**Background**

Rehabilitation clinics need a powered walking exoskeleton for people who cannot move their legs after a stroke or spinal injury. The wearer practises standing, walking and sitting down with forearm crutches, which come with the suit. A therapist follows behind, sets the gait and steadies the wearer. One suit serves several patients a day. Rehabilitation dealers sell it and do first-line service.

**Goals**

- Carry one wearer of up to 100 kg, with 370 to 460 mm from hip to knee, 370 to 470 mm from knee to ankle, and hips 370 to 450 mm wide.
- Drive hips and knees with 113 N m peak, and at speeds up to 120 deg/s (hip) and 180 deg/s (knee). In rising, the wearer leans forward and helps with the arms.
- Bend from 15 degrees back to 110 forward at the hip, and from 0 to 105 at the knee.
- Keep the knees from giving way if power fails or the therapist stops the suit.
- Refit to the next patient in ten minutes, without tools.
- Walk for one hour. Flat batteries are changed without tools.

**Constraints**

- 27 kg at most with batteries, without crutches.
- 680 mm wide at most, at the widest hip setting.
- 48 V nominal, always below 60 V.
- The leg presses back with 500 N at the thigh and forward with 350 N at the shin. A therapist catching a stumble pulls up with 300 N on one hand.
- No finger traps at the joints in walking or sitting.
- Indoor use on dry floors.
- 100 suits a year, at a works cost below 25,000 euros each.
- The maker is a small machining and sewing shop. It cannot laminate composites, and the budget covers one small moulding tool.

---

**What the knees have to lift**

Rising from a chair sets the drives. About 88 kg of the wearer lies above the knees. With an upright trunk and a 0.4 m thigh, each knee sees 88 × 9.81 × 0.4 / 2, or about 170 N m (200 N m with the longest thigh). If the arms and a forward lean take a third of the 170, 113 N m remains, which is the brief's figure. That leaves out the suit: with all its 30 kg, each knee sees 118 × 9.81 × 0.4 / 2, or about 230 N m, so arms and lean must take half. Whether wearers can do that is still to be tried. The structure has another worst case: standing on one leg, with (100 + 27) × 9.81 = 1.25 kN going down that leg.

**A drive thin enough to stand beside a hip**

The obvious joint is a flat motor with a strain-wave gear on the pivot. I estimate 90 mm for that stack. With 450 mm between the hips, 12 mm of inner cover and about 21 mm of cable outside, it comes to 696 mm, over the limit. It also needs four costly reducers.

I lay the drive along the link instead. A ball screw works a crank through two rods, between shells that measure 46 mm over their faces. Letting the screw swing would make the motor swing too, so the screw turns in fixed bearings and its nut runs on a miniature rail. The rods' upper pins lie on the screw's axis, so their pull doesn't tip the nut.

The screw has 4 mm lead and stands 48 mm from the pivot; the rods are 75 mm and the crank 50 mm. A stock 40 mm motor gives 0.32 N m rated and 1.1 N m peak through a 2:1 belt. At 85% efficiency the peak thrust is 1.1 × 2 × 2π / 0.004 × 0.85 = 2.9 kN. Over most of the travel the arm is at least 38.3 mm, which gives about 113 N m peak and 33 N m rated. At 6,000 rpm the nut moves at 200 mm/s. On the longest arms, 51.5 mm at the hip and 50 mm at the knee, that is still over 220 deg/s. The belt pulls 144 N at the motor's peak, against 180 N allowed.

Hip and knee share motor, screw, nut carrier, rods and bearings. Frame, rail, crank, shutter and housing differ. That serves the cost aim better than tailoring each joint.

The rods are laser-cut 4 mm stainless steel. Beside an eye, 7 × 4 mm of metal is sized for the 2.4 kN that full thrust would bring at full hip flexion, or 86 MPa. Each pivot is a hardened 30 mm shaft shrunk into the crank, running in two drawn-cup needle bearings. I estimate 10 kN on a bearing in one-legged stance, still to be tested, against 16.2 kN static.

**Losing power without falling**

A brake on the motor would need half the torque, but a broken belt would then drop the wearer. I put a spring-applied 2.2 N m brake on the knee's screw itself. It holds 2.2 × 2π / 0.004 = 3.5 kN, which is 101 N m with the knee straight and 132 N m or more once it is bent 12 degrees. A sunk button releases it by hand. The hips have no brake and go free, so crutches and therapist must steady the trunk. That saves two brakes, but a trunk that folds can bring the wearer down, so the hip screws must have brakes too. Their torque is still to be worked out, and so is a way for their leads past the motors, which fill the flat hip covers.

**Fitting the next patient**

Clamps would need a tool or a strong hand, and can slip. Index plungers with 6 mm pins lock five settings: width, abduction, rotation, thigh and shank on each leg. The thigh runs from 360 to 470 mm and the shank from 350 to 490 mm, in 10 mm steps. At full length, 63 mm of strut remains in the thigh sleeve and 76 mm of bar in the shank tube.

Hip width slides on two 25 mm rods a side, 78 mm apart, in dry bushes. At the widest setting the leg plane stands 147 mm outside the bush. Taking the whole load there, 1.25 kN × 147 mm / 2 rods / 1,122 mm³ gives 82 MPa. The notches face fore and aft, on the neutral axis of that bending.

Rotation needs its plunger far out. The thigh's 500 N acts 101 mm inward of the strut, so at 44 mm radius the pin carries about 1.15 kN.

**Rolling over the toes**

A driven ankle would add two more drives to a suit with no mass to spare, and a rigid one would stop the foot rolling. I use a rocker between two springs. At 19 N/mm each and 46 mm from the pin they give 19 × 2 × 46², or 1.4 N m a degree. After 10 degrees either way, rubber buffers take over.

With all the weight at the toe bend, 154 mm ahead of the ankle, the shank sees up to 193 N m fore and aft. In the 19.7 mm bar with its 13 mm bore that is 193,000 / 608 = 317 MPa at every step, too much for aluminium in fatigue. The bar is therefore hardened 42CrMo4, notched on the leg's outer side, away from the peak stress. The tube above it has 1,594 mm³ and sees 121 MPa, so it can be 7075, whose fatigue strength is about 160 MPa.

**Metal where carbon would be lighter**

Carbon fibre would suit the legs, but this shop cannot laminate. At 100 suits a year, milling from plate needs no moulds or dies. The loaded leg parts are mostly 7075; the spine is a 6061 channel. Shells are milled outside first. Then bay, bearing seat and dowel holes are cut in one set-up, so that they stay true to each other. The general wall is 3 mm, and the hip shells thicken to 7 mm where two hardened 12 mm dowels carry the hip's moment into the pelvis knuckle.

Cuffs are laser-cut and rolled. The thigh cuff is 5 mm thick: 500 N × 79 mm over 176 mm³ across its countersunk holes is 224 MPa. The shin cuff is 3 mm thick and 140 mm wide, and sees about 140 MPa from 350 N.

Covers, panels and controller shells are sintered PA12, so left and right panels need no tools. The one mould goes to the battery case, 200 a year in flame-rated ABS with a 2.4 mm wall and about one degree of draft. Wrap, straps and pads are cut and sewn in house. The crutches are telescoping aluminium tubes with a snap button.

**Power, wires and the therapist's hands**

Thirteen cells in series reach 54.6 V when full; fourteen would reach 58.8 V and leave little for what the drives feed back. That energy goes through a chopper into a resistor behind the pelvis bar. Each pack hangs on two pegs of different diameter, so it goes on one way up. A ramp lifts the latch as it slides home, and pulling one plunger frees it.

Two trunks a leg carry power and data, from back to hip and from hip to knee. The second one's loop beside the thigh gives the slack for hip movement and length adjustment. The controller lifts out of a magnetic cradle, with the stop button on the slope above it. Stopping cuts the drives and locks the knees.

The handles stand on a yoke 108 mm behind the spine's face. A 300 N pull on one handle pries at its two M6 screws; if the nearer one takes it all, that is 300 × 108 / 9 = 3.6 kN.

**Building and servicing it**

Each drive is built on its frame: rail, carriage, screw with nut carrier, bearings, motor and belt, then the knee's brake and the servo board. Crank and rods follow, and the two shells close round them. The back gets its boards, pelvis bar and handles; the finished legs hang on the abduction spindles. Covers, controller, batteries and textiles come last. Rail and screw are greased through a plugged 16 mm hole, and ankle springs come out once their threaded plugs are unscrewed.

**Check against the brief**

- Wearer's sizes: met. The clear hip width goes from 360 to 460 mm.
- 100 kg wearer: to be proof-tested. The hip dowels are the weak spot. I estimate 23 kN on each at each shell. In 8 mm pins that would be 460 MPa of shear, and 410 MPa on 8 × 7 mm of shell, which is too much at every step. The 12 mm dowels see 203 MPa of shear and put 274 MPa on the shell, whose edge stays at least 5.7 mm from their holes. Unhardened ones must never be fitted, and the joint must still pass an endurance test.
- 113 N m: missed near full extension. The peak falls to 63 N m in the last 18 degrees at the hip and 86 N m in the last 12 at the knee. It is there in rising from the seat, but without help from the arms the knees cannot lift 100 kg. The crank arms must sit 13 degrees further toward flexion at the hip and 12 at the knee, which leaves travel to 122 and 108 degrees but puts 2.5 kN on the hip's rail at 110. It also brings the hip's stop pin nearer the pivot, where a drive that stalls on it at full thrust presses with 12 kN instead of 7, so the stops must be laid out anew. Even then 113 N m is only just reached at the assumed 85% efficiency, so the peak must be measured.
- Speeds: met by calculation, over 220 deg/s at 6,000 rpm; speed under peak torque is to be tested.
- Bending: met, -20 to 135 degrees at the hip and 0 to 120 at the knee. At 110 degrees of hip flexion the rods press the rail with 1.7 kN at peak, against its 2.84 kN rating. At 135 degrees it would be 3.8 kN, so beyond 125 degrees the controller must hold the screw's thrust to 2.1 kN, which leaves 2.7 kN on the rail. Once the crank arms are moved, that limit must begin at 112 degrees.
- Knees hold without power: missed if the arms let go in rising, else to be tested. The brakes hold an assisted rise that leaves 113 N m on each knee, but not the 170 to 200 N m of an unaided one. With the whole 30 kg suit counted in, they must hold (88 + 30) × 9.81 × 0.47 / 2 / 0.0383 × 0.004 / (2π) = 4.5 N m. Whether so strong a brake fits below the hip on the shortest thigh is still to be checked.
- Refit in ten minutes: no tools needed, except to reset or change an ankle's springs; the time is to be tested.
- One hour: to be tested. The packs hold 8.4 Ah, so the mean draw must stay below 8.4 A; all four drives at rated power take 18.4 A.
- Battery change without tools: met, with one plunger to pull for each pack.
- 27 kg: missed. I estimate about 30 kg, to be weighed, which is the price of metal legs and adds about 2% to the one-legged load. Will the buyer take that, plus the new brakes?
- 680 mm: met with the legs parallel and not turned out, about 620 mm over the cable loops. Legs set to 11 or 22 degrees of abduction stand wider than the limit at the feet. I must ask the buyer whether it covers those settings and turned-out legs; if so, the settings that exceed it must go.
- Below 60 V: met by the packs at 54.6 V; the chopper is to be tested.
- Thigh, shin and handle loads: to be proof-tested, as I have worked out only some of the parts in their path. The others, and fatigue at the cuffs' screw holes, must be worked out first.
- Finger traps: missed. Shutters on the cranks close the housings in walking, but I estimate that they leave a gap beyond 46 degrees at the hip and 97 at the knee. Hands must stay clear then. Leaves drawn out by each shutter must close that gap, which will open at 33 and 85 degrees once the crank arms are moved, so perhaps in walking too. They have only 2.5 mm between shutter and rail, and their fit is still to be tried. The ankle is missed too: the rocker's neck closes on its buffers in an open slot of up to about 18 mm, which needs a flexible guard.
- Indoor use: met with sealed screw bearings and overlapping covers; the suit is not sealed against water.
- Works cost: still to be worked out against the 25,000 euros before release. The shared drives, stock motors, milled metal and single mould serve it.

**Next steps**

The model that follows does not yet have the hip brakes, the stronger knee brakes, the shutter leaves, the ankle guards or the moved crank arms.

1. Draw and load-test brakes, ankle guards and shutter leaves, with screws, thrust bearings, rails and rods to match, and run the hip dowels' endurance test; these hold up the release.
2. Redraw the cranks with them, as stops and shutters follow.
3. Ask the buyer about the mass and the width limit.

design.py (build123d, millimetres) builds the pieces and their assembly, and ends with product, the parts list, where each made piece names the folder of its shop programs. Part 1 of 5:

FILE: design.py
import math
from collections import defaultdict, namedtuple
from contextlib import contextmanager
from functools import cache, wraps

from build123d import *


# ---------------------------------------------------------------- skeleton (x to the rear, y to the right, z up)
LEFT, RIGHT = -1, 1
LEG_Y, THIGH, SHANK = 215, 400, 460
LEAN, HIP_TILT, ANKLE_REST = 3, 16, 8
POSE = {LEFT: (-16, 2), RIGHT: (31, 15)}  # flexion of hip and knee
TRAVEL = {"hip": (-20, 135), "knee": (0, 120)}
THIGH_SPAN, SHANK_SPAN, WIDTH_TRAVEL, NOTCH = (360, 470), (350, 490), 50, 10
ABDUCTION, ROTATION, ANKLE_SWING = (-2, 22), (-5, 30), 10

# ---------------------------------------------------------------- drive (x from the pivot to the screw, y up the screw, z along the pivot)
SCREW_X, CRANK, ROD, LEAD = 48, 50, 75, 4  # offset slider-crank
CRANK_START = {"hip": 38, "knee": 45}  # from +y at full extension
SWING_START = {"hip": TRAVEL["hip"][0] - HIP_TILT, "knee": 0}
BELT_PITCH, BELT_TEETH, BELT_W, MOTOR_TEETH, SCREW_TEETH = 3, 53, 9, 16, 32  # GT3, 180 N of working pull against 144 N at the motor's peak
MOTOR_PITCH_R, SCREW_PITCH_R = (n * BELT_PITCH / (2 * math.pi) for n in (MOTOR_TEETH, SCREW_TEETH))
BELT_RUN = (BELT_TEETH - (MOTOR_TEETH + SCREW_TEETH) / 2) * BELT_PITCH / 2
MOTOR_X = round(SCREW_X + BELT_RUN - (SCREW_PITCH_R - MOTOR_PITCH_R) ** 2 / (2 * BELT_RUN), 1)
ROOM, WALL = 20, 3  # half the width between the shells, and their thickness
SKIN, SHELL_EDGE = ROOM + WALL, 2
CARRIAGE_X, RAIL_X, BAR_X, BAR_HALF = 61.5, 74.5, 84.5, 11
HEAD_X, HEAD_Y, DECK = (31, 111.5), 160, 178.5
THRUST_TOP, THRUST_B = DECK + 0.3, 8  # the two bearings stand proud of the deck, so that their plate clamps them
THRUST_Y, PULLEY_Y, MOUNT_Y, MOTOR_Y, BRAKE_Y = THRUST_TOP - 2 * THRUST_B, 184, 198, 202, 204
MOTOR_D, MOTOR_L, ENCODER_L, BRAKE_D, BRAKE_L = 40, 60, 8, 40, 35
MOTOR_LEADS, PULLEY_FACE, PULLEY_FLANGE, PULLEY_HUB = (23, 44), 10.3, 1.2, 7
PULLEY_W = PULLEY_FACE + 2 * PULLEY_FLANGE
RAIL_ENDS = {"hip": (-23, 130), "knee": (-6.5, 128.5)}
RAIL_SCREWS = {joint: [(17.5 + 25 * k, 0) for k in range(first, 5)] for joint, first in (("hip", -1), ("knee", 0))}
CARRIER_SCREWS = [(y, z) for y in (-7.5, 7.5) for z in (-10, 10)]  # miniature rail 12, standard carriage
CARRIER_X, NUT_SEAT = -8.5, 21
PLATE_SCREWS = [(SCREW_X + x, z) for x in (-13, 13) for z in (-15.5, 15.5)]
MOUNT_SCREWS = [(MOTOR_X + x, z) for x in (-16.6, 16.6) for z in (-16.4, 16.4)]
MOTOR_SCREWS = [(x, z) for x in (-11.5, 11.5) for z in (-8, 8)]
BRAKE_SCREWS = [(15.5 * math.cos(math.radians(a)), 15.5 * math.sin(math.radians(a))) for a in (0, 120, 240)]
FRAME_SCREWS, FRAME_DOWEL, COVER_SCREW = [(81.5, 2), (67.5, 166), (99, 166)], (85, 166), (MOTOR_X, 188)
SPACERS = {"Board spacer": 4, "Tall spacer": 5, "Wide spacer": 4}  # their heights
SERVO_SIZE, SERVO_Y, SERVO_HOLES = (90, 37), 80, [(-25, 0), (25, 0)]
SERVO_TRUNK_Z, SERVO_MOTOR_Z, SOCKET_PEG, SOCKET_PEG_D = -9, 8, 5, 3
SERVO_SCREWS = [(SERVO_Y + x, y) for x, y in SERVO_HOLES]
HUB_R, EYE_R, CRANK_HALF, FORK_HALF, FORK_ROOT = 23, 11, 13.5, 7, 35
ROD_Z, ROD_T, PIN_SEAT, PIN_D = 13.8, 4, 7, 8
PIVOT_BORE, PIVOT_OD, PIVOT_B, PIVOT_Z = 30, 37, 12, 10  # drawn cup HK3012: one-legged stance and the rods put 10 kN on its static 16.2
BOSS_D, BOSS_Z, HUB_HALF, WASHER_T = 45, 10.5, 9.4, 1
SHAFT_SEAT, SHAFT_COLLAR, SHAFT_BORE = 31, (35, 1.5), 24
SHUTTER_R, SHUTTER_HALF, SHUTTER_WALL, SHUTTER_SCREWS = 64, ROOM - 0.5, 2.5, [(-32, 0), (-46, 0)]
DUCT, DUCT_Z, DUCT_SCREWS = (26, 139, 74, HEAD_Y - 0.2), (13.3, 14.3), [(79.5, 126), (79.5, 134)]
SERVICE_PLUG, SERVICE_D = (80, 94), 16
SHAFT_HALF, SHAFT_NOSE, SPIGOT_D, THRUST_PLATE_T = 21.5, 22.5, 8, 4
PAD_R, OVERRUN = 7, 2  # the stop pad stands this many degrees beyond the controller's limits
ENCODER_BOARD, ENCODER_SCREWS = (-10, -15, 35, 15), [(30, -11), (30, 11)]
WINDOW, TRUNK_ENTRY = (86, 9, 101, 29), (97, 149)  # cable ways in the inner shells
TRUNK_D, LEAD_D, TRUNK_GLAND, LEAD_GLAND, GLAND_THREAD, TETHER_THREAD = 7, 3.4, 12, 8, 5, 6  # the cables, and the threads of their glands

# ---------------------------------------------------------------- hip and knee housings, in the drive's frame: (x, y, corner radius)
SHELL = {"hip": [(-24, -34, 24), (107, -25, 24), (110, 82, 0), (110, 88, 3), (150, 102, 4), (136, 151, 10), (121, 170, 10), (121, DECK, 0), (24, DECK, 0), (24, 62, 30), (-36, 38, 26)],
         "knee": [(-27, -28, 27), (24, -28, 8), (32, -60.2, 1), (63, -44, 30), (79, -10, 5), (103, -10, 24), (116, 55, 80), (113, 122, 40), (127, 150, 25), (127, DECK, 0), (24, DECK, 4.5), (24, 197, 3), (-27, 197, 3)]}
RIM = {"hip": [[(61, -40), (120, -40), (120, 60), (61, 60)], [(100, 60), (109.9, 60), (109.9, 80), (100, 80)], [(112, 156), (135, 156), (135, DECK), (112, DECK)], [(-14, 40), (30, 40), (30, DECK), (-14, DECK)]],
       "knee": [[(91, 0), (135, 0), (135, DECK), (91, DECK)], [(31.2, -70), (135, -70), (135, 0), (31.2, 0)], [(-30, 49), (-17, 41), (-17, 60), (-20, 60), (-20, 193), (-30, 193)]]}
BAY = {"hip": [(-40, -50, 0), (60, -50, 0), (60, -25, 0), (104, -22, 21), (107, 82, 0), (118, 150, 0), (118, 190, 0), (27, 190, 0), (27, 60, 33), (-40, 33, 0)],
       "knee": [(-17, -70, 0), (20, -70, 0), (20, -63.1, 0), (60.7, -41.8, 27), (77.1, -7, 0), (100.5, -7, 21), (113, 55, 77), (110, 123, 43), (124, 151, 22), (124, 205, 0), (-24.2, 205, 0), (-24.2, 58, 10), (-17, 50, 0)]}
PANEL = {"hip": [(-18, -26, 18), (104, -18, 10), (106, 66, 14), (36, 66, 14), (12, 46, 30), (-28, 40, 20)],
         "knee": [(-22, -22, 20), (38, -22, 8), (48, -6, 10), (101, -6, 22), (112, 55, 60), (109, 112, 14), (-22, 112, 8)]}
PANEL_H = {"hip": 12, "knee": 9}
PANEL_SCREWS = {"hip": [(12, 37), (66, -12), (94, 55)], "knee": [(-13, 102), (60, 1), (101, 100)]}
PANEL_EXIT, FLARE_R, LEAD_GRIP_R, LEAD_GRIP_ANGLE = (6, 25), 40, 70, 34  # the trunk leaves the hip panel through a flare; the knee panel aims the foot lead at the pivot
HIP_COVER = [(24, DECK), (121, DECK), (121, 277), (54, 277), (25, 208)]
CAN_X, CAN_R, CAN_TOP, KNEE_COVER = 94.5, 30, 315, (28.4, 127, 208)  # on the shortest thigh the can clears the hip housing with the hip on its stop
TOWER_R, TOWER_TOP = 22.5, 249  # round the brake; a sunk button in its top frees a knee that has locked without power
CAN_RIBS, CAN_SCREW = range(217, 296, 7), (92, 174.5)
GUIDE, GUIDE_H, GUIDE_SEAT = [(-2, 44, 8), (30, 44, 8), (30, 104, 20), (44, 128, 20), (44, 182, 10), (-2, 182, 10)], 15, 3
GUIDE_SCREWS, GUIDE_ENTRY, GUIDE_WINDOW, GUIDE_EYE = [(4, 100), (25, 171), (4, 60)], 17, (33, 147), (55, 171)

# ---------------------------------------------------------------- pelvis (origin on the abduction axis, at the pelvis bar's front face)
PELVIS_X, PELVIS_Z, PELVIS_T, PELVIS_HALF = 175, 40, 36, 118
WIDTH_RODS, WIDTH_ROD_D, WIDTH_ROD_BORE, WIDTH_ROD_L, WIDTH_LOCK_Y = [(18, -6), (18, 72)], 25, 18, 149, 95
WIDTH_BUSH, WIDTH_BUSH_Y, PELVIS_TUBE = (28, 15), (67, PELVIS_HALF), 17  # the bushes' outside and length, their outer ends, half the height round them
PELVIS_WEB, PELVIS_WEB_T, PELVIS_SCREWS, PELVIS_WINDOW = (42, 105), 14, [(y, z) for y in (-34, 34) for z in (20, 97)], (31, 40)
BLOCK_IN, BLOCK_OUT, BLOCK_Z, ROD_ROOT = 95, 22, (-26, 96), 65
BLOCK_BEVEL = [(PELVIS_T, 70), (27, BLOCK_Z[1])]
KNUCKLE_SCREWS, KNUCKLE_PINS, KNUCKLE_DOWEL = [(-13, 30), (-26, 45), (-13, 43)], [(-28, 27), (-17, 57)], -16  # the two pins carry the hip's moment into the shells
DOWEL_OVER, DOWEL_UNDER = 0.01, 0.02  # the hardened dowels are m6, and their seats are reamed under size to hold them
KNUCKLE_HALF, KNUCKLE_REBATE = 16, [(-45, 13.5), (3, 16.3), (3, 70), (-45, 70)]  # half its width between the shells' lugs, and the rebate for them
LUG, LUG_FILLET = (*RIM["hip"][0][0], 160, DECK), 2  # the hip shells are thickened inward round the pins, with a fillet to the bay's floor
LUG_BAY = [*BAY["hip"][2:4], (105.5, 30, 30), (100, 82, 30), (100, 128, 20), (118, 164, 10), *BAY["hip"][6:8]]  # what the lug leaves free for the servo board and the gland
ABDUCTION_LOCK_R, ABDUCTION_STOP_R, ABDUCTION_STEP = 56, 42, 11  # abduction locks at 0, 11 and 22 degrees
SPINDLE_D, SPINDLE_SEAT, BUSH_OD, BUSH_L = 16, 30, 18, 12
LOCK_D, LOCK_TRAVEL, LOCK_REACH, LONG_LOCK_REACH = 6, 6, 12.5, PELVIS_T + 1  # index plungers

# ---------------------------------------------------------------- thigh, shank and foot
NECK = {"hip": 62, "knee": 100}
KEYWAY, STOP_SLOT = {"width rod": 9.8, "strut": 13.5, "shank bar": 8}, 4.5  # floors of the stop pins' slots from the axis, and depth of the curved one
STRUT_D, STRUT_BORE, STRUT_HEAD_D, STRUT_HEAD_L, STRUT_L = 32, 25, 39, 42, 253
STRUT_TOP, ROTATION_STOP_R = NECK["hip"] + 1, 17
ROTATION_LOCK_R, ROTATION_STEP, ROTATION_SEAT = 44, 10, LOCK_REACH - STRUT_TOP  # 500 N on the cuff are 1.2 kN on the plunger
INDEX_T, INDEX_BORE, INDEX_PINS = 8, 24, [(0, 15.5), (15.5, 0), (0, -15.5)]
SLEEVE_Y, SLEEVE_HALF, THIGH_LOCK_Y = (120, 217), 24, 207
SLEEVE_SCREWS = [(x, y) for x in (-19.5, 19.5) for y in (128, 189)]
THIGH_CUFF_Y, THIGH_CUFF_SCREWS = 231, [(x, 209) for x in (-19.5, 19.5)]
TUBE_D, BAR_D, TUBE_ENDS, TUBE_DOWEL, SHANK_LOCK = 28, 20, (50, 278), 56, 265
BAR_L, BAR_BORE, BAR_FOOT, BAR_DOWEL, COLLAR_L = 250, 13, 38, 60, 26
KNEE_CLIP, SHANK_TIES = -80, {"upper tie": 170, "lower tie": 236}
SHIN_CUFF_X, SHIN_CUFF_Y, SHIN_CUFF_SCREWS = 41, -136, [(x, y) for x in (-17.5, 17.5) for y in (-74, -93)]
SOLE_Z, PLATE_T, TREAD_T, TOE_X, TOE_RISE, TOE_R, TOE_L = -78, 8, 3, -154, 16, 64, 59
PLATE_Z = SOLE_Z + TREAD_T + PLATE_T
SOLE = [(TOE_X, 27, 0), (-112, 27, 70), (-60, -19, 10), (34, -19, 10), (44, 44, 9), (78, 48, 26), (78, 128, 36), (-30, 142, 100), (TOE_X, 142, 0)]  # y inward from the leg
TOE = [(0, 27, 0), (-TOE_L, 40, 42), (-TOE_L, 138, 50), (0, 142, 0)]
SOLE_WINDOWS = [(-146, 108, -76, 132, 8), (-34, 80, -10, 126, 10), (-2, 80, 22, 124, 10)]  # 1.25 kN on the toes bend the plate with 140 MPa
TOE_WINDOWS = [(-42, y, -8, y + 20, 9) for y in (48, 76, 104)]
ANKLE_HALF, ANKLE_PLATE_T, ANKLE_TOP, SPRING_X, SPRING_SEAT, SPRING_L, ROCKER_R, ROCKER_TOP = 15, 4, 53, 46, 5, 38, 15, 70
ANKLE_PIN_D, ANKLE_SPIGOT, BUFFER, BUFFER_FOOT = 18, 16, (3, 28, 16), {-1: 44, 1: 37}  # the buffers' size, and their place along the rocker's neck
ANKLE_BOX = [(-55, PLATE_Z, 2), (27, PLATE_Z, 2), (29, -ANKLE_TOP, 4.5), (70, -ANKLE_TOP, 4), (63, ANKLE_TOP, 4), (-49, ANKLE_TOP, 4), (-55, 5, 20)]
ANKLE_SCREWS, ANKLE_DOWELS = [(-48, -60), (22, -60), (-44, 29), (26, 46)], [(-42, 43), (25.5, 34), (0, -60)]  # the dowels tie both stops to the plates that carry the pin
PLUG_LOCKS = [(SPRING_X, up * (ANKLE_TOP - 5)) for up in (-1, 1)]
FOOT_SCREWS, FOOT_WIRE_HOLE = [(x, y) for x in (-39, 13) for y in (-8, 8)], (-20, 0)
FOOT_BOARD, FOOT_BOARD_AT, FOOT_BOARD_HOLES = (40, 26), (-2, -34), [(-16.5, 9.5), (16.5, -9.5)]
ANKLE_ENTRY, SPRING_D, SPRING_WIRE, PLUG_KEY = (6, FOOT_BOARD_AT[1]), 22, 3, 8
SHOE_Y, HEEL_SCREWS, STIRRUP_X, STIRRUP_SCREWS, STIRRUP_HALF, STIRRUP_RIVET = 85, [(69, -11), (69, 11)], -55, [(0, -32), (0, 32)], 54, 33
BINDING_LEAN, RIVET_PAIR = 37, (-5.5, 5.5)

# ---------------------------------------------------------------- back (origin between the hip pivots)
SPINE_X, SPINE_HALF, SPINE_Z, SPINE_WEB, SPINE_WALL = (133, PELVIS_X), 45, (-55, 597), 4, 7
WEB_X = SPINE_X[0] + SPINE_WEB
BATTERY_X, BATTERY_Z, BATTERY_PLUG, BATTERY_PEGS = 155.5, 385, -40, {0: (14, 31), 135: (17, 25)}  # height: diameter and length; they differ, so that a pack goes on one way up
BATTERY_SCREWS, PEG_RAMP = [(-8, 12), (8, 12)], (10, 30)  # in both ends of the case; the ramp's length and angle
BATTERY_ROWS = [(6, 21.5, -135, 170, 0), (88, 20.1, -133.6, 168.6, 0.2), (110, 19.7, -126, 168.2, 0.3), (115, 19.6, -123, 166, 0.5), (120, 14.6, -116, 160, 1)]  # y, half depth, foot, top, share of the wall
BATTERY_WALL, BATTERY_LOCK_Y, PLUG_FLANGE = 2.4, 30, 1.5
CELLS, CELL_PITCH, CELL_Y, CELL_Z = 13, 21.5, 42, -110  # 21700 cells
CELL_CARRIER, CELL_CARRIER_X = (3, -116, 90, 154), -13.6
GUARD_BOARD, GUARD_AT, GUARD_HOLES = (110, 30), (25, 65), [(-34, -10.5), (50, 10.5)]
YOKE_Z, YOKE_SCREWS, HANDLES, HANDLE_L = (454, 472), [(-34, 463), (34, 463)], [(283, -92), (283, 92)], 112
SPINE_WAISTS = sorted([*((PELVIS_Z + z, 27, 8) for _, z in PELVIS_SCREWS[:2]), (YOKE_SCREWS[0][1], 27, 8), *((BATTERY_Z + z, 43 - length, 12) for z, (_, length) in BATTERY_PEGS.items())])  # z, half width, half height
COVER_ROWS = [(-62, 50, 204), (-20, 60, 226), (135, 62, 226), (212, 80, 226), (310, 80, 226), (338, 78, 208)]  # z, half width, rear face
COVER_X, COVER_WALL, PANE = 178, 2.2, (-60, 218, 60, 298)
COVER_SCREWS, HOOD_SCREWS = [(y, z) for y in (-32, 32) for z in (-38, 316)], [(y, z) for y in (-31, 31) for z in (490, 582)]
HOOD, HOOD_HALF, HOOD_X = [(PELVIS_X, 474), (283, 474), (283, 545), (240, 599), (PELVIS_X, 599)], 44, 283
STOP_BUTTON, BUTTONS = 22, [(205, 556), (258, 530)]  # the stop button stands this far down the hood's slope, in sight above the controller
SPINE_PLATE_Z, SPINE_PLATE_SCREWS = (338.3, 452), [(y, z) for y in (-41.5, 41.5) for z in (362, 440)]
BACK_SCREWS = [(y, z) for y in (-23, 23) for z in (-12, 112, 272, 545)]
POWER_BOARD, POWER_Z, POWER_SOCKET_Y, POWER_HOLES = (72, 96), 220, 18, [(x, y) for x in (-31, 31) for y in (-26, 26)]
MAIN_BOARD, MAIN_Z, MAIN_HOLES = (92, 70), 272, [(x, y) for x in (-41.5, 41.5) for y in (-28, 28)]
SPINE_ENTRY, TETHER_ENTRY, BOARD_RAIL = (152, 93), (164, 190), (38, 46.7, 37)
RESISTOR_AT, RESISTOR_L, RESISTOR_SCREWS = (-6, 39.5), 50, [(-19.8, -10.7), (19.8, 10.7)]  # behind the pelvis bar, away from the wearer

# ---------------------------------------------------------------- controller (x right, y up, z toward the therapist; origin behind the screen's middle)
CONTROLLER_AT = (HOOD_X + 6, 0, 527)
CONTROLLER = [(-72, -44, 10), (78, -44, 14), (97, -10, 12), (110, 3, 6), (110, 50, 10), (66, 50, 14), (55, 43, 10), (-72, 43, 10)]
CONTROLLER_SPLIT, CONTROLLER_T, SCREEN = 13, 25, (109, 66)
CONTROLLER_SCREWS, CONTROLLER_MAGNETS, CRADLE_SCREWS = [(-66, -36), (-66, 35), (70, -36), (72, 43)], [(-45, 10), (45, 10)], [(-20, -30), (20, -30), (0, 5)]
KEY_MIDDLE, KEY_PITCH, ROUND_KEYS, KEY_SWITCH_H = (86, 24), 13, [(99.5, 39.5), (72, 10)], 9.5
KEY_BOARD = [(-20, -34), (62, -34), (62, 4), (92, 4), (92, 18), (106, 18), (106, 42), (103, 45), (79, 45), (79, 37), (-20, 37)]
KEY_BOARD_Z, KEY_BOARD_HOLES, TETHER_EXIT = 8, [(-15, -29), (-15, 32), (56, -29), (64, 20)], (11.4, 7.2)
KEY_POST, SOUND_SLOTS = (96, 30), range(-2, 19, 5)
KEY_PAD, KEY_PAD_H = [(63, 2, 9), (101, 2, 4), (106.5, 8, 4), (106.5, 46.5, 6), (69, 46.5, 12), (61, 30, 20)], 1.5  # the raised corner, which also shields the keys

# ---------------------------------------------------------------- textiles and cuffs: width, thickness, then straights, rolls and flat curves (angle, middle radius)
BAR_R, BUCKLE_PITCH, STRAP_RIVETS, THIGH_RIVET, CALF_RIVET, CALF_STRAPS = 2, 36, (-9, 9), 10, 9, (-36, 36)  # a strap folds round a buckle's bar; rivets across and along it
THIGH_CUFF = (60, 5, [56, ("roll", 90, 70), 18, ("roll", 40, 70), 2 * THIGH_RIVET])
THIGH_RIVETS = [(0, THIGH_CUFF[2][0] - THIGH_RIVET), (-1, THIGH_RIVET)]
THIGH_STRAP = (50, 2, [2 * THIGH_RIVET, ("roll", 50, 56), 49, ("roll", 120, 60), 10, ("roll", -180, BAR_R + 1), 34])
BUCKLE_STRAP = (50, 2, [36, ("roll", 60, 50), 8, ("roll", -180, BAR_R + 1), 16])
SHIN_CUFF = (140, 3, [66, ("roll", 90, 55), 22, ("roll", 50, 55)])
SHIN_PAD = (146, 8, [10, ("roll", 90, 49.5), 22, ("roll", 55, 49.5)])
CALF_STRAP = (54, 4, [5, ("roll", 60, 59.5), 22, ("roll", 90, 59.5), 50, ("roll", 90, 52), 45, ("roll", 90, 36), 46])
CUFF_TAPE = (50, 1, [22, ("roll", 50, 57)])
BINDING, BINDING_RIVET = (60, 6, [57, ("roll", 90, 42), 18, ("roll", 60, 40.5)]), 12
LADDER_STRAP, RATCHET_BASE = (22, 1.5, [61.5, ("roll", 90, 44.25), 48]), 3
WRAP, WRAP_TAPE = (190, 4, [120, ("roll", 90, 80), 65, ("roll", 90, 100), 80, ("roll", 90, 100), 71, ("roll", 90, 80), 120]), (110, 170)  # its ends overlap on the tape, which holds 1.9 kN
WRAP_STRAP, LONG_WRAP_STRAP = ((38, 2, [62, ("roll", 90, 83), run, ("roll", -180, 3.2), 20]) for run in (22, 66))
CHEST_STRAP = (20, 1.5, [75, ("roll", -180, BAR_R + 0.75), 20])
PULL_STRAP = (20, 1.5, [99, ("roll", -180, BAR_R + 0.75), 5, ("curve", 90, 14), 110])
CUFF_STRAP = (24, 2, [22, ("roll", 110, 50)])
SACRAL_PAD = (100, 4, [20, ("roll", 75, 90), 130, ("roll", 75, 90), 20])
SHOULDER_STRAP = (44, 4, [50, ("roll", 61, 20), 6, ("curve", 72, 40), 6, ("curve", -72, 50), 6, ("roll", 79, 70), 30, ("roll", 40, 110), 85,
                          ("curve", 72, 40), 6, ("roll", 93, 45), 10, ("curve", -79, 60), 6, ("roll", -18, 50), 60])
CLOTH_X, WRAP_AT, SACRAL_Z, SHOULDER_Z, CHEST_Z = SPINE_X[0] - 2, (-114, -60, 190), -12, 520, 460
EYELET_D = 8.5  # the cloth hangs on spacers, so that the screws clamp metal
WRAP_STRAPS = [("Long wrap strap", RIGHT, 252), ("Long wrap strap", LEFT, 200), ("Wrap strap", RIGHT, 148), ("Wrap strap", LEFT, 148)]

# ---------------------------------------------------------------- crutches (z up the shaft from the tip)
CRUTCHES = [((-545, -425, 9), (-119, -375, 964)), ((62, 400, 1), (40, 400, 1010))]  # tip, and a point on the shaft
CRUTCH_LOWER, CRUTCH_UPPER, CRUTCH_GRIP, CRUTCH_BUTTON = (14, 640), (440, 1062), 1020, 600
CRUTCH_TUBE, CRUTCH_LEG = (22, 1.8), (18, 2)  # diameter and wall
GRIP_RIVET = (15, -24)  # its seats from the axis, and its height on the grip
CUFF_RIVET, CUFF_X = -18, -61
CRUTCH_BEND, CRUTCH_BEND_R, CRUTCH_ARM, CRUTCH_HOLES = 17, 90, 170, range(480, 931, 30)

# ================================================================ modelling helpers
AXES = {"X": Vector(1, 0, 0), "Y": Vector(0, 1, 0), "Z": Vector(0, 0, 1)}
PLANES = {"X": Plane.YZ, "Y": Plane.XZ, "Z": Plane.XY}
PITCH = {2.5: 0.45, 3: 0.5, 4: 0.7, 5: 0.8, 6: 1, 8: 1.25, 10: 1, 12: 1.5, 20: 1, 24: 1.5}  # fine threads from M10
CLEAR = {2.5: 2.9, 3: 3.4, 4: 4.5, 5: 5.5, 6: 6.6, 8: 9}
Bore = namedtuple("Bore", "kind d at way depth through")
DRILLED = []


def piece(make):
    """Builds a piece once, and keeps its holes with it for the machines."""
    @cache
    @wraps(make)
    def build(*sizes):
        DRILLED.clear()
        part = make(*sizes)
        part.bores = list(DRILLED)
        return part
    return build


def towards(way):
    return AXES[way[1]] * (1 if way[0] == "+" else -1)


def signed(sign, axis):
    return ("+" if sign > 0 else "-") + axis


def spot(axis, level, point):
    """The place at that level along the axis; point gives the other two coordinates."""
    return Vector({"X": (level, *point), "Y": (point[0], level, point[1]), "Z": (*point, level)}[axis])


def clock(r, angle):
    """The point at r, turned clockwise from +y."""
    return r * math.sin(math.radians(angle)), r * math.cos(math.radians(angle))


def outline(corners, flip=(1, 1)):
    """A sketch through corners (x, y) or (x, y, radius)."""
    points = [Vector(c[0] * flip[0], c[1] * flip[1]) for c in corners]
    turns = []
    for before, here, after, corner in zip(points[-1:] + points, points, points[1:] + points[:1], corners):
        r = corner[2] if len(corner) > 2 else 0
        a, b = (before - here).normalized(), (after - here).normalized()
        half = math.radians(a.get_angle(b)) / 2
        turns.append([here + a * r / math.tan(half), here + (a + b).normalized() * (r / math.sin(half) - r), here + b * r / math.tan(half)] if r else [here])
    with BuildSketch() as sketch:
        with BuildLine():
            for turn, following in zip(turns, turns[1:] + turns[:1]):
                if len(turn) == 3:
                    ThreePointArc(*turn)
                if (following[0] - turn[-1]).length > 1e-6:
                    Line(turn[-1], following[0])
        make_face()
    return sketch.sketch


def oblong(x0, y0, x1, y1, r=0):
    return outline([(x0, y0, r), (x1, y0, r), (x1, y1, r), (x0, y1, r)])


def discs(d, points=((0, 0),), bore=0):
    with BuildSketch() as sketch:
        with Locations(*points):
            Circle(d / 2)
            if bore:
                Circle(bore / 2, mode=Mode.SUBTRACT)
    return sketch.sketch


def hexagon(flats):
    return outline([clock(flats / math.sqrt(3), 60 * k) for k in range(6)])


def inset(shape, by):
    with BuildSketch() as sketch:
        add(shape)
        offset(amount=-by, kind=Kind.INTERSECTION)
    return sketch.sketch


def lever(r0, r1, length, angle=0):
    """Two circles and their tangents: one at the origin, one at length, clockwise from +y."""
    flank = math.degrees(math.acos((r0 - r1) / length))
    tip = Vector(clock(length, angle))
    with BuildSketch() as sketch:
        with BuildLine():
            hub = ThreePointArc(*(clock(r0, angle + a) for a in (flank, 180, -flank)))
            eye = ThreePointArc(*(tip + Vector(clock(r1, angle + a)) for a in (-flank, 0, flank)))
            Line(hub @ 1, eye @ 0)
            Line(eye @ 1, hub @ 0)
        make_face()
    return sketch.sketch


def arc_slot(r, middle, sweep, width):
    """A slot round the origin, its middle clockwise from +y."""
    with BuildSketch() as sketch:
        SlotArc(Edge.make_three_point_arc(*(clock(r, middle + a * sweep / 2) for a in (-1, 0, 1))), width)
    return sketch.sketch


def pad(sketch, axis, a, b, mode=Mode.ADD):
    """Extrudes a sketch from a to b along an axis."""
    return extrude(Pos(AXES[axis] * min(a, b)) * (PLANES[axis] * sketch), amount=abs(b - a), dir=AXES[axis], mode=mode)


def pocket(sketch, axis, a, b):
    return pad(sketch, axis, a, b, Mode.SUBTRACT)


def turned(profile, plane=Plane.XY, mode=Mode.ADD):
    """Revolves corners (radius, height) about the plane's z."""
    return revolve(plane.location * (Plane.XZ * outline(profile)), Axis(plane.origin, plane.z_dir), mode=mode)


def holes(kind, d, way, level, points, depth, through=False, tilt=Location()):
    """Holes that start at a level and run the given way: drill, tap, ream, bore, spot (flat floor) or sink (90 degree countersink)."""
    r, tip = d / 2, math.tan(math.radians(20))
    lead = 0.4 if kind in ("ream", "bore") and d >= 10 else 0
    wall = [(r + lead, 0), (r, lead), (r, depth)] if lead else [(r, 0), (r, depth)]
    if kind == "sink":
        profile = [(r, 0), (r - depth, depth), (0, depth)]
    elif through or kind in ("bore", "spot"):
        profile = [*wall, (0, depth)]
    elif kind == "drill":
        profile = [*wall, (0, depth + r * tip)]
    else:
        core, more = (r - PITCH[d] / 2, 3 * PITCH[d]) if kind == "tap" else (r - 0.1 if d <= 13 else r - 0.25, 1.5)
        profile = [*wall, (core, depth), (core, depth + more), (0, depth + more + core * tip)]
    places = [Plane(tilt * Plane(spot(way[1], level, point), z_dir=towards(way)).location) for point in points]
    tool = turned([(0, 0), *profile], mode=Mode.PRIVATE)
    add([at.location * tool for at in places], mode=Mode.SUBTRACT)
    DRILLED.extend(Bore(kind, d, tuple(at.origin), tuple(at.z_dir), depth, through) for at in places)


def countersunk(size, way, level, points, depth):
    """Holes for ISO 10642 screws."""
    head = round(2.24 * size + 0.1, 1)
    holes("drill", CLEAR[size], way, level, points, depth, True)
    holes("sink", head, way, level, points, (head - CLEAR[size]) / 2)


def walk(steps, hand=1):
    """The frames along a strip (x along, z its normal): at its start and after each step."""
    frames = [Location()]
    for step in steps:
        if isinstance(step, tuple):
            kind, angle, r = step
            angle *= hand if kind == "curve" else 1
            centre = Pos(0, 0, math.copysign(r, angle)) if kind == "roll" else Pos(0, math.copysign(r, angle), 0)
            frames.append(frames[-1] * centre * (Rot(0, -angle, 0) if kind == "roll" else Rot(0, 0, angle)) * centre.inverse())
        else:
            frames.append(frames[-1] * Pos(step, 0, 0))
    return frames


def strip(width, thickness, steps, hand=1):
    """A strip of sheet or cloth: extrusions for its straights, revolves for its bends."""
    section = Plane.YZ * oblong(-width / 2, -thickness / 2, width / 2, thickness / 2)
    for step, at in zip(steps, walk(steps, hand)):
        plane = Plane(at)
        if not isinstance(step, tuple):
            extrude(at * section, amount=step, dir=plane.x_dir)
            continue
        kind, angle, r = step
        inward = (plane.z_dir if kind == "roll" else plane.y_dir * hand) * math.copysign(1, angle)
        revolve(at * section, Axis(plane.origin + inward * r, plane.x_dir.cross(inward)), abs(angle))


def on_strip(sizes, straight, along):
    """The frame that lies that far along one of a strip's straights."""
    return walk(sizes[2])[:-1][straight] * Pos(along, 0, 0)


def rivet_holes(sizes, rows, across):
    """Rows of holes in a strip, each given by its straight and its place along it."""
    for row in rows:
        holes("drill", 4.3, "+Z", -sizes[1] / 2, [(0, y) for y in across], sizes[1], True, on_strip(sizes, *row))


def slider(joint, flexion):
    """The crank pin, and the height of the rod's upper pin, at that flexion."""
    x, y = clock(CRANK, CRANK_START[joint] + flexion - TRAVEL[joint][0])
    return (x, y), y + math.sqrt(ROD ** 2 - (SCREW_X - x) ** 2)


def stop_at(joint):
    """One pad stops the crank's arm in extension and its neck in flexion."""
    arm = CRANK_START[joint] - OVERRUN - math.degrees(math.acos((HUB_R - EYE_R) / CRANK))
    neck = SWING_START[joint] + TRAVEL[joint][1] - TRAVEL[joint][0] + OVERRUN - 90
    return tuple(round(v, 1) for v in clock((HUB_R + PAD_R) / math.cos(math.radians(neck - arm) / 2), (arm + neck) / 2))


def in_hip(point):
    """A point (x, z) of the pelvis in the hip drive's frame."""
    return tuple(Vector(PELVIS_X + point[0], PELVIS_Z + point[1]).rotate(Axis.Z, HIP_TILT))[:2]


# ================================================================ drives
@piece
def drive_frame(joint):
    """The hip's is longer, to carry its longer rail to the end."""
    end = RAIL_ENDS["hip"][0] + 2
    foot = {"hip": [(RAIL_X, end, 1), (BAR_X, end, 3), (89, -6, 2)], "knee": [(RAIL_X, -6, 1), (89, -6, 2)]}[joint]
    with BuildPart() as frame:
        pad(outline([*foot, (89, 10, 2), (BAR_X, 15, 8), (BAR_X, HEAD_Y, 6.5), (HEAD_X[1], HEAD_Y, 3), (HEAD_X[1], DECK, 1), (HEAD_X[0], DECK, 1),
                     (HEAD_X[0], HEAD_Y, 2), (RAIL_X, HEAD_Y, 6.5)]), "Z", -ROOM, ROOM)
        for side in (-1, 1):  # wires pass beside the bar
            pocket(oblong(60, 10, 100, HEAD_Y - 7), "Z", side * BAR_HALF, side * ROOM)
            holes("tap", 5, signed(-side, "Z"), side * ROOM, FRAME_SCREWS, 11)
            if joint == "knee":
                holes("tap", 3, signed(-side, "Z"), side * ROOM, [CAN_SCREW], 6)
                holes("tap", 3, signed(-side, "Z"), side * BAR_HALF, DUCT_SCREWS, 6)
        holes("ream", 5, "-Z", ROOM, [FRAME_DOWEL], 2 * ROOM, True)
        holes("drill", 21, "-Y", DECK, [(SCREW_X, 0)], DECK - HEAD_Y, True)
        holes("bore", 26, "-Y", DECK, [(SCREW_X, 0)], DECK - THRUST_Y)  # two bearings 7000, H7
        holes("spot", 22, "-Y", DECK, [(MOTOR_X, 0)], 4)
        holes("tap", 3, "-Y", DECK, PLATE_SCREWS + MOUNT_SCREWS, 9)
        holes("tap", 3, "-X", BAR_X, [at for at in RAIL_SCREWS[joint] if at[0] > 0] + SERVO_SCREWS, BAR_X - RAIL_X, True)
        if joint == "hip":
            holes("tap", 3, "+X", RAIL_X, RAIL_SCREWS[joint][:1], 8)
    return frame.part


def make_drive_frame(): return drive_frame("knee")
def make_hip_drive_frame(): return drive_frame("hip")


@piece
def make_nut_carrier():
    back = CARRIAGE_X - SCREW_X
    with BuildPart() as carrier:
        pad(outline([(CARRIER_X, -11, 2), (back, -11, 0), (back, NUT_SEAT, 0), (-back, NUT_SEAT, 0), (-back, 11.5, 0), (CARRIER_X, 11.5, 0)]), "Z", -CRANK_HALF, CRANK_HALF)
        holes("drill", 13, "-Y", NUT_SEAT, [(0, 0)], NUT_SEAT + 11, True)
        holes("spot", 19, "-Y", NUT_SEAT, [(0, 0)], 8.6)
        holes("tap", 20, "-Y", NUT_SEAT, [(0, 0)], 7, True)  # the ball nut's nose, M20 x 1
        holes("drill", CLEAR[3], "+X", CARRIER_X, CARRIER_SCREWS, back - CARRIER_X, True)
        holes("ream", PIN_SEAT, "-Z", CRANK_HALF, [(0, 0)], 2 * CRANK_HALF, True)
    return carrier.part


@piece
def make_bearing_plate():
    with BuildPart() as plate:
        pad(oblong(-17, -19.5, 17, 19.5, 3), "Z", 0, THRUST_PLATE_T)
        pocket(discs(21), "Z", 0, THRUST_PLATE_T)
        holes("drill", CLEAR[3], "-Z", THRUST_PLATE_T, [(x - SCREW_X, z) for x, z in PLATE_SCREWS], THRUST_PLATE_T, True)
    return plate.part


@piece
def make_motor_mount():
    top = MOTOR_Y - DECK
    with BuildPart() as mount:
        pad(oblong(-20.5, -ROOM, 20.5, ROOM, 3), "Y", 0, top)
        pocket(oblong(-21, -13.2, 21, 13.2), "Y", 0, MOUNT_Y - DECK)
        holes("ream", 16, "+Y", MOUNT_Y - DECK, [(0, 0)], MOTOR_Y - MOUNT_Y, True)  # the motor's pilot
        holes("drill", CLEAR[3], "+Y", MOUNT_Y - DECK, MOTOR_SCREWS, MOTOR_Y - MOUNT_Y, True)
        holes("drill", 3.8, "+Y", 0, [(x - MOTOR_X, z) for x, z in MOUNT_SCREWS], top, True)  # wide, to tension the belt
        for side in (-1, 1):
            holes("tap", 3, signed(-side, "Z"), side * ROOM, [(0, COVER_SCREW[1] - DECK)], 6.8, True)
    return mount.part


@piece
def make_brake_mount():
    """Stands on the bearing plate behind the belt, and carries the brake over the screw's pulley."""
    foot, screws = THRUST_TOP + THRUST_PLATE_T, [(x - SCREW_X, z) for x, z in PLATE_SCREWS[:2]]
    with BuildPart() as mount:
        pad(oblong(-17, -19.5, 20, 19.5, 3), "Z", foot, BRAKE_Y)
        pocket(discs(35), "Z", foot, MOUNT_Y)
        pocket(outline([(-18, -8), (-6, -8), (-6, -20), (21, -20), (21, 20), (-6, 20), (-6, 8), (-18, 8)]), "Z", foot, MOUNT_Y)
        holes("drill", 17, "-Z", BRAKE_Y, [(0, 0)], BRAKE_Y - MOUNT_Y, True)
        holes("drill", CLEAR[3], "+Z", foot, screws, BRAKE_Y - foot, True)
        holes("spot", 6, "-Z", BRAKE_Y, screws, 3.2)
        holes("tap", 2.5, "-Z", BRAKE_Y, BRAKE_SCREWS, BRAKE_Y - MOUNT_Y, True)
    return mount.part


@piece
def make_rod():
    with BuildPart() as rod:
        pad(discs(17, [(0, 0), (0, ROD)]), "Z", 0, ROD_T)
        pad(oblong(-5.5, 0, 5.5, ROD), "Z", 0, ROD_T)
        fillet([e for e in rod.edges().filter_by(Axis.Z) if abs(abs(e.center().X) - 5.5) < 0.01], 8)
        holes("ream", 10, "-Z", ROD_T, [(0, 0), (0, ROD)], ROD_T, True)
    return rod.part


ROD_PIN = [(PIN_SEAT / 2 - 0.3, -6), (PIN_SEAT / 2 + 0.015, -5.4), (PIN_SEAT / 2 + 0.015, 0), (PIN_D / 2 - 0.015, 0), (PIN_D / 2 - 0.015, 4.5), (6, 4.5), (6, 5.5), (5.7, 5.8)]


@piece
def make_rod_pin():
    with BuildPart() as pin:
        turned([(0, ROD_PIN[0][1]), *ROD_PIN, (0, ROD_PIN[-1][1])])
    return pin.part


def shouldered(d, spigot, half, wall):
    """The profile of a pin that is shut in between two walls, with a spigot in each."""
    r = spigot / 2 - 0.015
    end = [(d / 2 - 0.015, half - 1.1), (r, half - 0.1), (r, half + wall - 0.6), (r - 0.4, half + wall - 0.2)]
    return [(r, -z) for r, z in end[::-1]] + end


STOP_PIN, ANKLE_PIN = shouldered(10, SPIGOT_D, ROOM, WALL), shouldered(ANKLE_PIN_D, ANKLE_SPIGOT, ANKLE_HALF, ANKLE_PLATE_T)


def shoulder_pin(profile, bore=0):
    with BuildPart() as pin:
        turned([(0, profile[0][1]), *profile, (0, profile[-1][1])])
        if bore:
            holes("drill", bore, "+Z", profile[0][1], [(0, 0)], 2 * profile[-1][1], True)
    return pin.part


@piece
def make_stop_pin(): return shoulder_pin(STOP_PIN)  # a drive stalled on it presses with 7 kN
@piece
def make_ankle_pin(): return shoulder_pin(ANKLE_PIN, 12)


JOURNAL_R, COLLAR_Z = PIVOT_BORE / 2 - 0.005, HUB_HALF - SHAFT_COLLAR[1]
JOINT_SHAFT = [(14.5, -SHAFT_HALF), (JOURNAL_R, 1 - SHAFT_HALF), (JOURNAL_R, -HUB_HALF), (SHAFT_SEAT / 2, 1 - HUB_HALF), (SHAFT_SEAT / 2, COLLAR_Z - 0.3), (SHAFT_SEAT / 2 + 0.3, COLLAR_Z),
               (SHAFT_COLLAR[0] / 2 - 0.5, COLLAR_Z), (SHAFT_COLLAR[0] / 2 - 0.5, HUB_HALF), (JOURNAL_R + 0.5, HUB_HALF), (JOURNAL_R, HUB_HALF + 0.5), (JOURNAL_R, SHAFT_HALF - 1), (14.5, SHAFT_HALF)]


@piece
def make_joint_shaft():
    """Shrunk into the crank up to its collar; the needles run on its two h6 journals."""
    with BuildPart() as shaft:
        turned([(0, -SHAFT_HALF), *JOINT_SHAFT, (0, SHAFT_HALF)])
        holes("drill", SHAFT_BORE, "+Z", -SHAFT_HALF, [(0, 0)], 2 * SHAFT_HALF, True)
    return shaft.part


@piece
def make_magnet_plug():
    r = SHAFT_BORE / 2
    with BuildPart() as plug:
        turned([(0, SHAFT_HALF - 5), (r - 0.6, SHAFT_HALF - 5), (r - 0.05, SHAFT_HALF - 4), (r - 0.05, SHAFT_HALF), (r + 1.5, SHAFT_HALF), (r + 1.5, SHAFT_NOSE), (0, SHAFT_NOSE)])
        holes("spot", 6.1, "-Z", SHAFT_NOSE, [(0, 0)], 3)  # the encoder's magnet
    return plug.part


@piece
def make_thrust_washer():
    with BuildPart() as washer:
        pad(discs(BOSS_D, bore=PIVOT_OD + 0.2), "Z", 0, WASHER_T)
    return washer.part


def crank_side(joint):
    """Hub, arm and neck; the neck points to -y."""
    with BuildSketch() as side:
        add(lever(HUB_R, EYE_R, CRANK, CRANK_START[joint] - SWING_START[joint]))
        add(oblong(-HUB_R, -NECK[joint], HUB_R, 0))
        fillet([v for v in side.vertices() if abs(v.X - HUB_R) < 0.01 and v.Y > -40], 8)
    return side.sketch


def crank_blank(joint):
    arm = CRANK_START[joint] - SWING_START[joint]
    across = lambda y: ((19 - y * math.cos(math.radians(arm))) / math.sin(math.radians(arm)), y)
    pad(crank_side(joint), "Z", -CRANK_HALF, CRANK_HALF)
    for up in (-1, 1):  # the shells' bearing bosses reach into the hub
        pocket(discs(BOSS_D + 2), "Z", up * HUB_HALF, up * CRANK_HALF)
        pocket(outline([(-40, -14), (*across(-14), 7), across(30), (-40, 30)]), "Z", up * HUB_HALF, up * CRANK_HALF)
    pocket(Rot(0, 0, -arm) * oblong(-20, FORK_ROOT, 20, CRANK + EYE_R + 1), "Z", -FORK_HALF, FORK_HALF)
    holes("spot", SHAFT_COLLAR[0], "-Z", HUB_HALF, [(0, 0)], SHAFT_COLLAR[1])
    holes("bore", SHAFT_SEAT - 0.05, "-Z", COLLAR_Z, [(0, 0)], COLLAR_Z + HUB_HALF, True)
    holes("ream", PIN_SEAT, "-Z", CRANK_HALF, [clock(CRANK, arm)], 2 * CRANK_HALF, True)


@piece
def shutter(joint):
    """A drum between the crank's arm and neck; it turns inside the housing's mouth and keeps fingers out of it."""
    arm, inner = CRANK_START[joint] - SWING_START[joint], SHUTTER_HALF - SHUTTER_WALL
    with BuildPart() as drum:
        pad(discs(2 * SHUTTER_R), "Z", -SHUTTER_HALF, SHUTTER_HALF)
        chamfer(drum.edges().filter_by(GeomType.CIRCLE), 1)
        pocket(discs(2 * (SHUTTER_R - SHUTTER_WALL)) & oblong(HUB_R + SHUTTER_WALL, -70, 70, 70), "Z", -inner, inner)
        pad(outline([(HUB_R, -70), (90, -70), clock(90, arm + 10), clock(HUB_R / math.sin(math.radians(arm + 10)), arm + 10)]), "Z", -ROOM, ROOM, Mode.INTERSECT)
        pocket(lever(HUB_R + 0.6, EYE_R + 0.6, CRANK, arm), "Z", -ROOM, ROOM)
        pocket(oblong(0, SHUTTER_SCREWS[0][0] + 5, 32, 20), "Z", -inner, inner)
        pocket(Rot(0, 0, SWING_START[joint]) * oblong(0, 24, 70, 70), "Z", -FORK_HALF, FORK_HALF)  # the ball screw passes here
        holes("drill", CLEAR[3], "+X", HUB_R, SHUTTER_SCREWS, SHUTTER_WALL, True)
        holes("spot", 6.4, "+X", HUB_R + SHUTTER_WALL, SHUTTER_SCREWS, 40)
    return drum.part


def make_hip_shutter(): return shutter("hip")
def make_knee_shutter(): return shutter("knee")


ROTATION_STOPS = {side: clock(ROTATION_STOP_R, -90 - side * sum(ROTATION) / 2) for side in (LEFT, RIGHT)}


@piece
def make_hip_crank():
    foot, tip = -NECK["hip"], -ROTATION_LOCK_R - 10
    with BuildPart() as crank:
        crank_blank("hip")
        pad(outline([(0, foot), (0, -35), (-HUB_R, -35), (-HUB_R, ROTATION_SEAT, 4.5), (tip, ROTATION_SEAT, 2), (tip, foot, 2)]), "Z", -CRANK_HALF, CRANK_HALF)
        for up in (-1, 1):
            pocket(oblong(-7, foot + 4, 7, -30, 7), "Z", up * (CRANK_HALF - 0.6), up * CRANK_HALF)
        holes("bore", SPINDLE_D, "+Y", foot, [(0, 0)], SPINDLE_SEAT)
        holes("ream", 6, "-Z", CRANK_HALF - 0.6, [(0, SPINDLE_SEAT / 2 + foot)], 2 * CRANK_HALF - 1.2, True)
        holes("ream", 5, "+Y", foot, list(ROTATION_STOPS.values()), 13)  # the rotation stop of a left or a right leg
        holes("tap", 10, "+Y", foot, [(-ROTATION_LOCK_R, 0)], ROTATION_SEAT - foot, True)
        holes("tap", 3, "-X", HUB_R, SHUTTER_SCREWS, 7)
    return crank.part


@piece
def make_knee_crank():
    with BuildPart() as crank:
        pad(oblong(-HUB_R, -NECK["knee"], HUB_R, 2 - TUBE_ENDS[0]), "Z", -18, 18)
        crank_blank("knee")
        holes("bore", TUBE_D + 0.1, "+Y", -NECK["knee"], [(0, 0)], NECK["knee"] - TUBE_ENDS[0])
        holes("ream", 6, "-Z", 18, [(0, -TUBE_DOWEL)], 36, True)
        for side in (-1, 1):  # the shin cuff of a left or a right leg
            holes("tap", 4, signed(-side, "Z"), side * 18, SHIN_CUFF_SCREWS, 8.5)
        holes("tap", 3, "-X", HUB_R, SHUTTER_SCREWS, 7)
        holes("tap", 4, "+X", -HUB_R, [(KNEE_CLIP, 0)], 9.5, True)
    return crank.part


@piece
def shell(joint, outer, up):
    """Half a drive housing; up is the side of the drive that it lies on."""
    floor, face, inward = up * ROOM, up * SKIN, signed(-up, "Z")
    with BuildPart() as half:
        for zone in RIM[joint]:
            pad(outline(zone), "Z", up * 0.1, floor)
        pocket(outline(BAY[joint]), "Z", 0, floor)
        if joint == "hip":
            bay = pad(outline(LUG_BAY), "Z", 0, floor, Mode.PRIVATE)
            foot = bay.edges().group_by(Axis.Z)[-(up > 0)].filter_by(GeomType.CIRCLE)
            add(pad(oblong(*LUG), "Z", up * KNUCKLE_HALF, floor, Mode.PRIVATE) - bay.fillet(LUG_FILLET, foot))
        pad(oblong(-50, -70, 160, 210), "Z", floor, face)
        pad(discs(BOSS_D), "Z", up * BOSS_Z, floor)
        skin = pad(outline(SHELL[joint]), "Z", 0, face, Mode.PRIVATE)
        add(skin.fillet(SHELL_EDGE, skin.edges().group_by(Axis.Z)[-(up > 0)]), mode=Mode.INTERSECT)
        holes("bore", PIVOT_OD - 0.03, signed(up, "Z"), up * BOSS_Z, [(0, 0)], PIVOT_Z + PIVOT_B - BOSS_Z)  # drawn cup HK3012, R6
        if joint == "hip":
            holes("ream", 12, signed(up, "Z"), up * KNUCKLE_HALF, [in_hip(at) for at in KNUCKLE_PINS], SKIN - KNUCKLE_HALF, True)
            holes("drill", CLEAR[6], inward, face, [in_hip(at) for at in KNUCKLE_SCREWS], SKIN - KNUCKLE_HALF, True)
        holes("ream", 5, signed(up, "Z"), floor, [FRAME_DOWEL], WALL, True)
        holes("ream", SPIGOT_D, signed(up, "Z"), floor, [stop_at(joint)], WALL, True)
        screws = {5: FRAME_SCREWS + SLEEVE_SCREWS * (joint == "knee"), 3: [CAN_SCREW] * (joint == "knee")}
        for size, points in screws.items():
            if points:
                holes("drill", CLEAR[size], inward, face, points, WALL, True)
        if outer:
            holes("drill", SERVICE_D, inward, face, [SERVICE_PLUG], WALL, True)  # rail and screw are greased through it
            if joint == "knee":
                holes("tap", 3, inward, face, GUIDE_SCREWS, WALL, True)
                pocket(oblong(GUIDE_WINDOW[0], DUCT[1], 96, HEAD_Y - 5, 7), "Z", floor, floor + up * 1.4)
                pocket(discs(17, [GUIDE_WINDOW]), "Z", floor, face)
        else:
            holes("spot", 33, signed(up, "Z"), up * (PIVOT_Z + PIVOT_B), [(0, 0)], SKIN - PIVOT_Z - PIVOT_B, True)
            holes("tap", 3, inward, face, ENCODER_SCREWS + PANEL_SCREWS[joint], WALL, True)
            pocket(oblong(*WINDOW, 5), "Z", floor, face)
            if joint == "hip":
                holes("tap", TRUNK_GLAND, inward, face, [TRUNK_ENTRY], WALL, True)
    return half.part


def make_left_outer_hip_shell(): return shell("hip", True, 1)
def make_left_inner_hip_shell(): return shell("hip", False, -1)
def make_right_outer_hip_shell(): return shell("hip", True, -1)
def make_right_inner_hip_shell(): return shell("hip", False, 1)
def make_left_outer_knee_shell(): return shell("knee", True, -1)
def make_left_inner_knee_shell(): return shell("knee", False, 1)
def make_right_outer_knee_shell(): return shell("knee", True, 1)
def make_right_inner_knee_shell(): return shell("knee", False, -1)


@piece
def wire_duct(up):
    """Keeps the knee's pigtail against the outer shell where it crosses the ball nut's way."""
    x0, y0, x1, y1 = DUCT
    under, floor = (up * z for z in DUCT_Z)
    with BuildPart() as duct:
        pad(outline([(x0, y0 - 3), (RAIL_X, y0 - 3), (RAIL_X, 121), (BAR_X, 121), (BAR_X, HEAD_Y - 7.2), (67.5, HEAD_Y - 7.2), (67.5, y1), (x0, y1)]), "Z", up * BAR_HALF, floor)
        pad(oblong(x0, y0 - 3, x1, y0, 1.4), "Z", floor, up * (ROOM - 0.1))
        pocket(discs(2 * abs(under), [(SCREW_X, 0)]), "Y", y0 - 3, y1)
        holes("drill", CLEAR[3], signed(-up, "Z"), floor, DUCT_SCREWS, DUCT_Z[1] - BAR_HALF, True)
    return duct.part


def make_left_wire_duct(): return wire_duct(-1)
def make_right_wire_duct(): return wire_duct(1)

@piece
def leg_panel(joint, up):
    """Covers the pivot's encoder and the cables on the wearer's side."""
    foot, top = up * SKIN, up * (SKIN + PANEL_H[joint])
    (x, y), middle = PANEL_EXIT, up * (SKIN + PANEL_H[joint] / 2 - 0.5)
    with BuildPart() as panel:
        pad(outline(PANEL[joint]), "Z", foot, top)
        fillet(panel.edges().group_by(Axis.Z)[-(up > 0)], 3)
        pocket(inset(outline(PANEL[joint]), 2), "Z", foot, top - up * 2)
        pad(discs(9, PANEL_SCREWS[joint]), "Z", foot, top - up * 2)
        holes("drill", CLEAR[3], signed(up, "Z"), foot, PANEL_SCREWS[joint], 3, True)
        holes("spot", 6.4, signed(up, "Z"), foot + up * 3, PANEL_SCREWS[joint], PANEL_H[joint])
        if joint == "hip":
            cheeks, ahead = [(x, y + k * (FLARE_R + TRUNK_D / 2 + 0.2)) for k in (-1, 1)], oblong(x - FLARE_R, 0, x + 1, 2 * y)
            pocket(ahead - discs(2 * FLARE_R, cheeks), "Z", foot, top - up * 2)
            pad(discs(2 * FLARE_R, cheeks, 2 * FLARE_R - 4) & ahead & inset(outline(PANEL[joint]), 1), "Z", foot, top - up * 2)
            pad(discs(TRUNK_D + 3, [(y, middle)]), "X", x, x + 8)
            holes("drill", TRUNK_D, "+X", x, [(y, middle)], 8, True)
        else:
            aimed = Rot(0, 0, -LEAD_GRIP_ANGLE)
            pad(aimed * oblong(-4, LEAD_GRIP_R - 4, 4, LEAD_GRIP_R + 4, 1), "Z", foot, top - up * 2)
            holes("drill", LEAD_D, "+Y", LEAD_GRIP_R - 4, [(0, middle)], 8, True, aimed)
            pocket(oblong(-30, -30, 20, 50), "Z", foot, top - up * 2.9)  # the foot lead swings in this slot
    return panel.part


def make_left_hip_panel(): return leg_panel("hip", -1)
def make_right_hip_panel(): return leg_panel("hip", 1)
def make_left_knee_panel(): return leg_panel("knee", 1)
def make_right_knee_panel(): return leg_panel("knee", -1)


@piece
def make_hip_motor_cover():
    with BuildPart() as cover:
        pad(outline(HIP_COVER), "Z", -SKIN, SKIN)
        fillet([e for e in cover.edges() if e.center().Y > DECK + 1], 6)
        offset(amount=-2.5, openings=cover.faces().sort_by(Axis.Y)[0])
        for side in (-1, 1):
            pad(discs(9, [COVER_SCREW]), "Z", side * ROOM, side * SKIN)
            holes("drill", CLEAR[3], signed(-side, "Z"), side * SKIN, [COVER_SCREW], WALL, True)
        for y in range(222, 258, 7):  # vents beside the motor
            pocket(oblong(y, -11, y + 3, 11, 1.4), "X", HIP_COVER[1][0] - 4, HIP_COVER[1][0])
    return cover.part


@piece
def make_knee_motor_cover():
    x0, x1, top = KNEE_COVER
    axis = Plane((CAN_X, 0, 0), x_dir=(-1, 0, 0), z_dir=(0, 1, 0))
    ribs = [corner for y in CAN_RIBS for corner in ((CAN_R, y), (CAN_R - 1.2, y + 0.8), (CAN_R - 1.2, y + 2.2), (CAN_R, y + 3))]
    with BuildPart() as cover:
        pad(oblong(x0, DECK, x1, top), "Z", -SKIN, SKIN)
        fillet([e for e in cover.edges() if e.center().Y > DECK + 1], 3)
        turned([(0, DECK), (CAN_R - 3.5, DECK), (CAN_R, top + 6), *ribs, (CAN_R, CAN_TOP, 16), (0, CAN_TOP)], axis)
        tower = outline([(SCREW_X - TOWER_R, -TOWER_R, TOWER_R), (MOTOR_X, -TOWER_R), (MOTOR_X, TOWER_R), (SCREW_X - TOWER_R, TOWER_R, TOWER_R)])
        housing = pad(tower, "Y", DECK, TOWER_TOP, Mode.PRIVATE)
        add(housing.chamfer(1.5, None, housing.edges().group_by(Axis.Y)[-1]))
        pocket(inset(tower, 2), "Y", DECK, TOWER_TOP - 2.5)
        pocket(oblong(x0 + 1.8, -ROOM - 0.5, x1 - 2.5, ROOM + 0.5, 1), "Y", DECK, top - 2.5)
        turned([(0, top - 18), (20, top - 18), (CAN_R - 4, top - 6), (CAN_R - 2.7, top + 7), (CAN_R - 2.7, CAN_TOP - 2.5, 13.5), (0, CAN_TOP - 2.5)], axis, Mode.SUBTRACT)
        pocket(discs(MOTOR_D + 6.8, [(MOTOR_X, 0)]), "Y", DECK, top + 10)  # it goes on over the motor and the brake's lead
        holes("drill", 14, "-Y", TOWER_TOP, [(SCREW_X, 0)], 2.5, True)  # the brake's release
        for side in (-1, 1):
            pad(oblong(CAN_SCREW[0] - 6, CAN_SCREW[1] - 3.2, CAN_SCREW[0] + 6, DECK + 4, 3), "Z", side * (SKIN + 0.05), side * (SKIN + 2.5))
            holes("drill", CLEAR[3], signed(-side, "Z"), side * (SKIN + 2.5), [CAN_SCREW], 2.5, True)
    return cover.part


@piece
def cable_guide(up):
    """Takes the trunk's loop into the knee housing; the trunk slides in its eye."""
    foot, top, middle = up * SKIN, up * (SKIN + GUIDE_H), up * (SKIN + 7)
    x, y = GUIDE_EYE
    with BuildPart() as guide:
        pad(outline(GUIDE), "Z", foot, top)
        chamfer(guide.edges().group_by(Axis.Z)[-(up > 0)], 4)
        room = pad(inset(outline(GUIDE), 2), "Z", foot, top - up * 2, Mode.PRIVATE)
        add(room.chamfer(3, None, room.edges().group_by(Axis.Z)[-(up > 0)]), mode=Mode.SUBTRACT)
        pad(discs(9, GUIDE_SCREWS), "Z", foot, top - up * 2)
        holes("drill", CLEAR[3], signed(up, "Z"), foot, GUIDE_SCREWS, GUIDE_SEAT, True)
        holes("spot", 6.4, signed(up, "Z"), foot + up * GUIDE_SEAT, GUIDE_SCREWS, GUIDE_H)
        pad(discs(13, [(GUIDE_ENTRY, middle)]), "Y", GUIDE[0][1] - 30, GUIDE[0][1] + 4)  # bend relief
        holes("drill", TRUNK_D, "+Y", GUIDE[0][1] - 30, [(GUIDE_ENTRY, middle)], 36, True)
        pad(oblong(x - 12, foot, x - 6, foot + up * 10), "Y", y - 4, y + 4)
        turned([(5.5, -4, 1.9), (9.5, -4, 1.9), (9.5, 4, 1.9), (5.5, 4, 1.9)], Plane((x, y, foot + up * 10), z_dir=(0, 1, 0)))
    return guide.part


def make_left_cable_guide(): return cable_guide(-1)
def make_right_cable_guide(): return cable_guide(1)


# ================================================================ pelvis
WIDTH_SEAT = PELVIS_T / 2 + WIDTH_ROD_D / 2 + LOCK_REACH
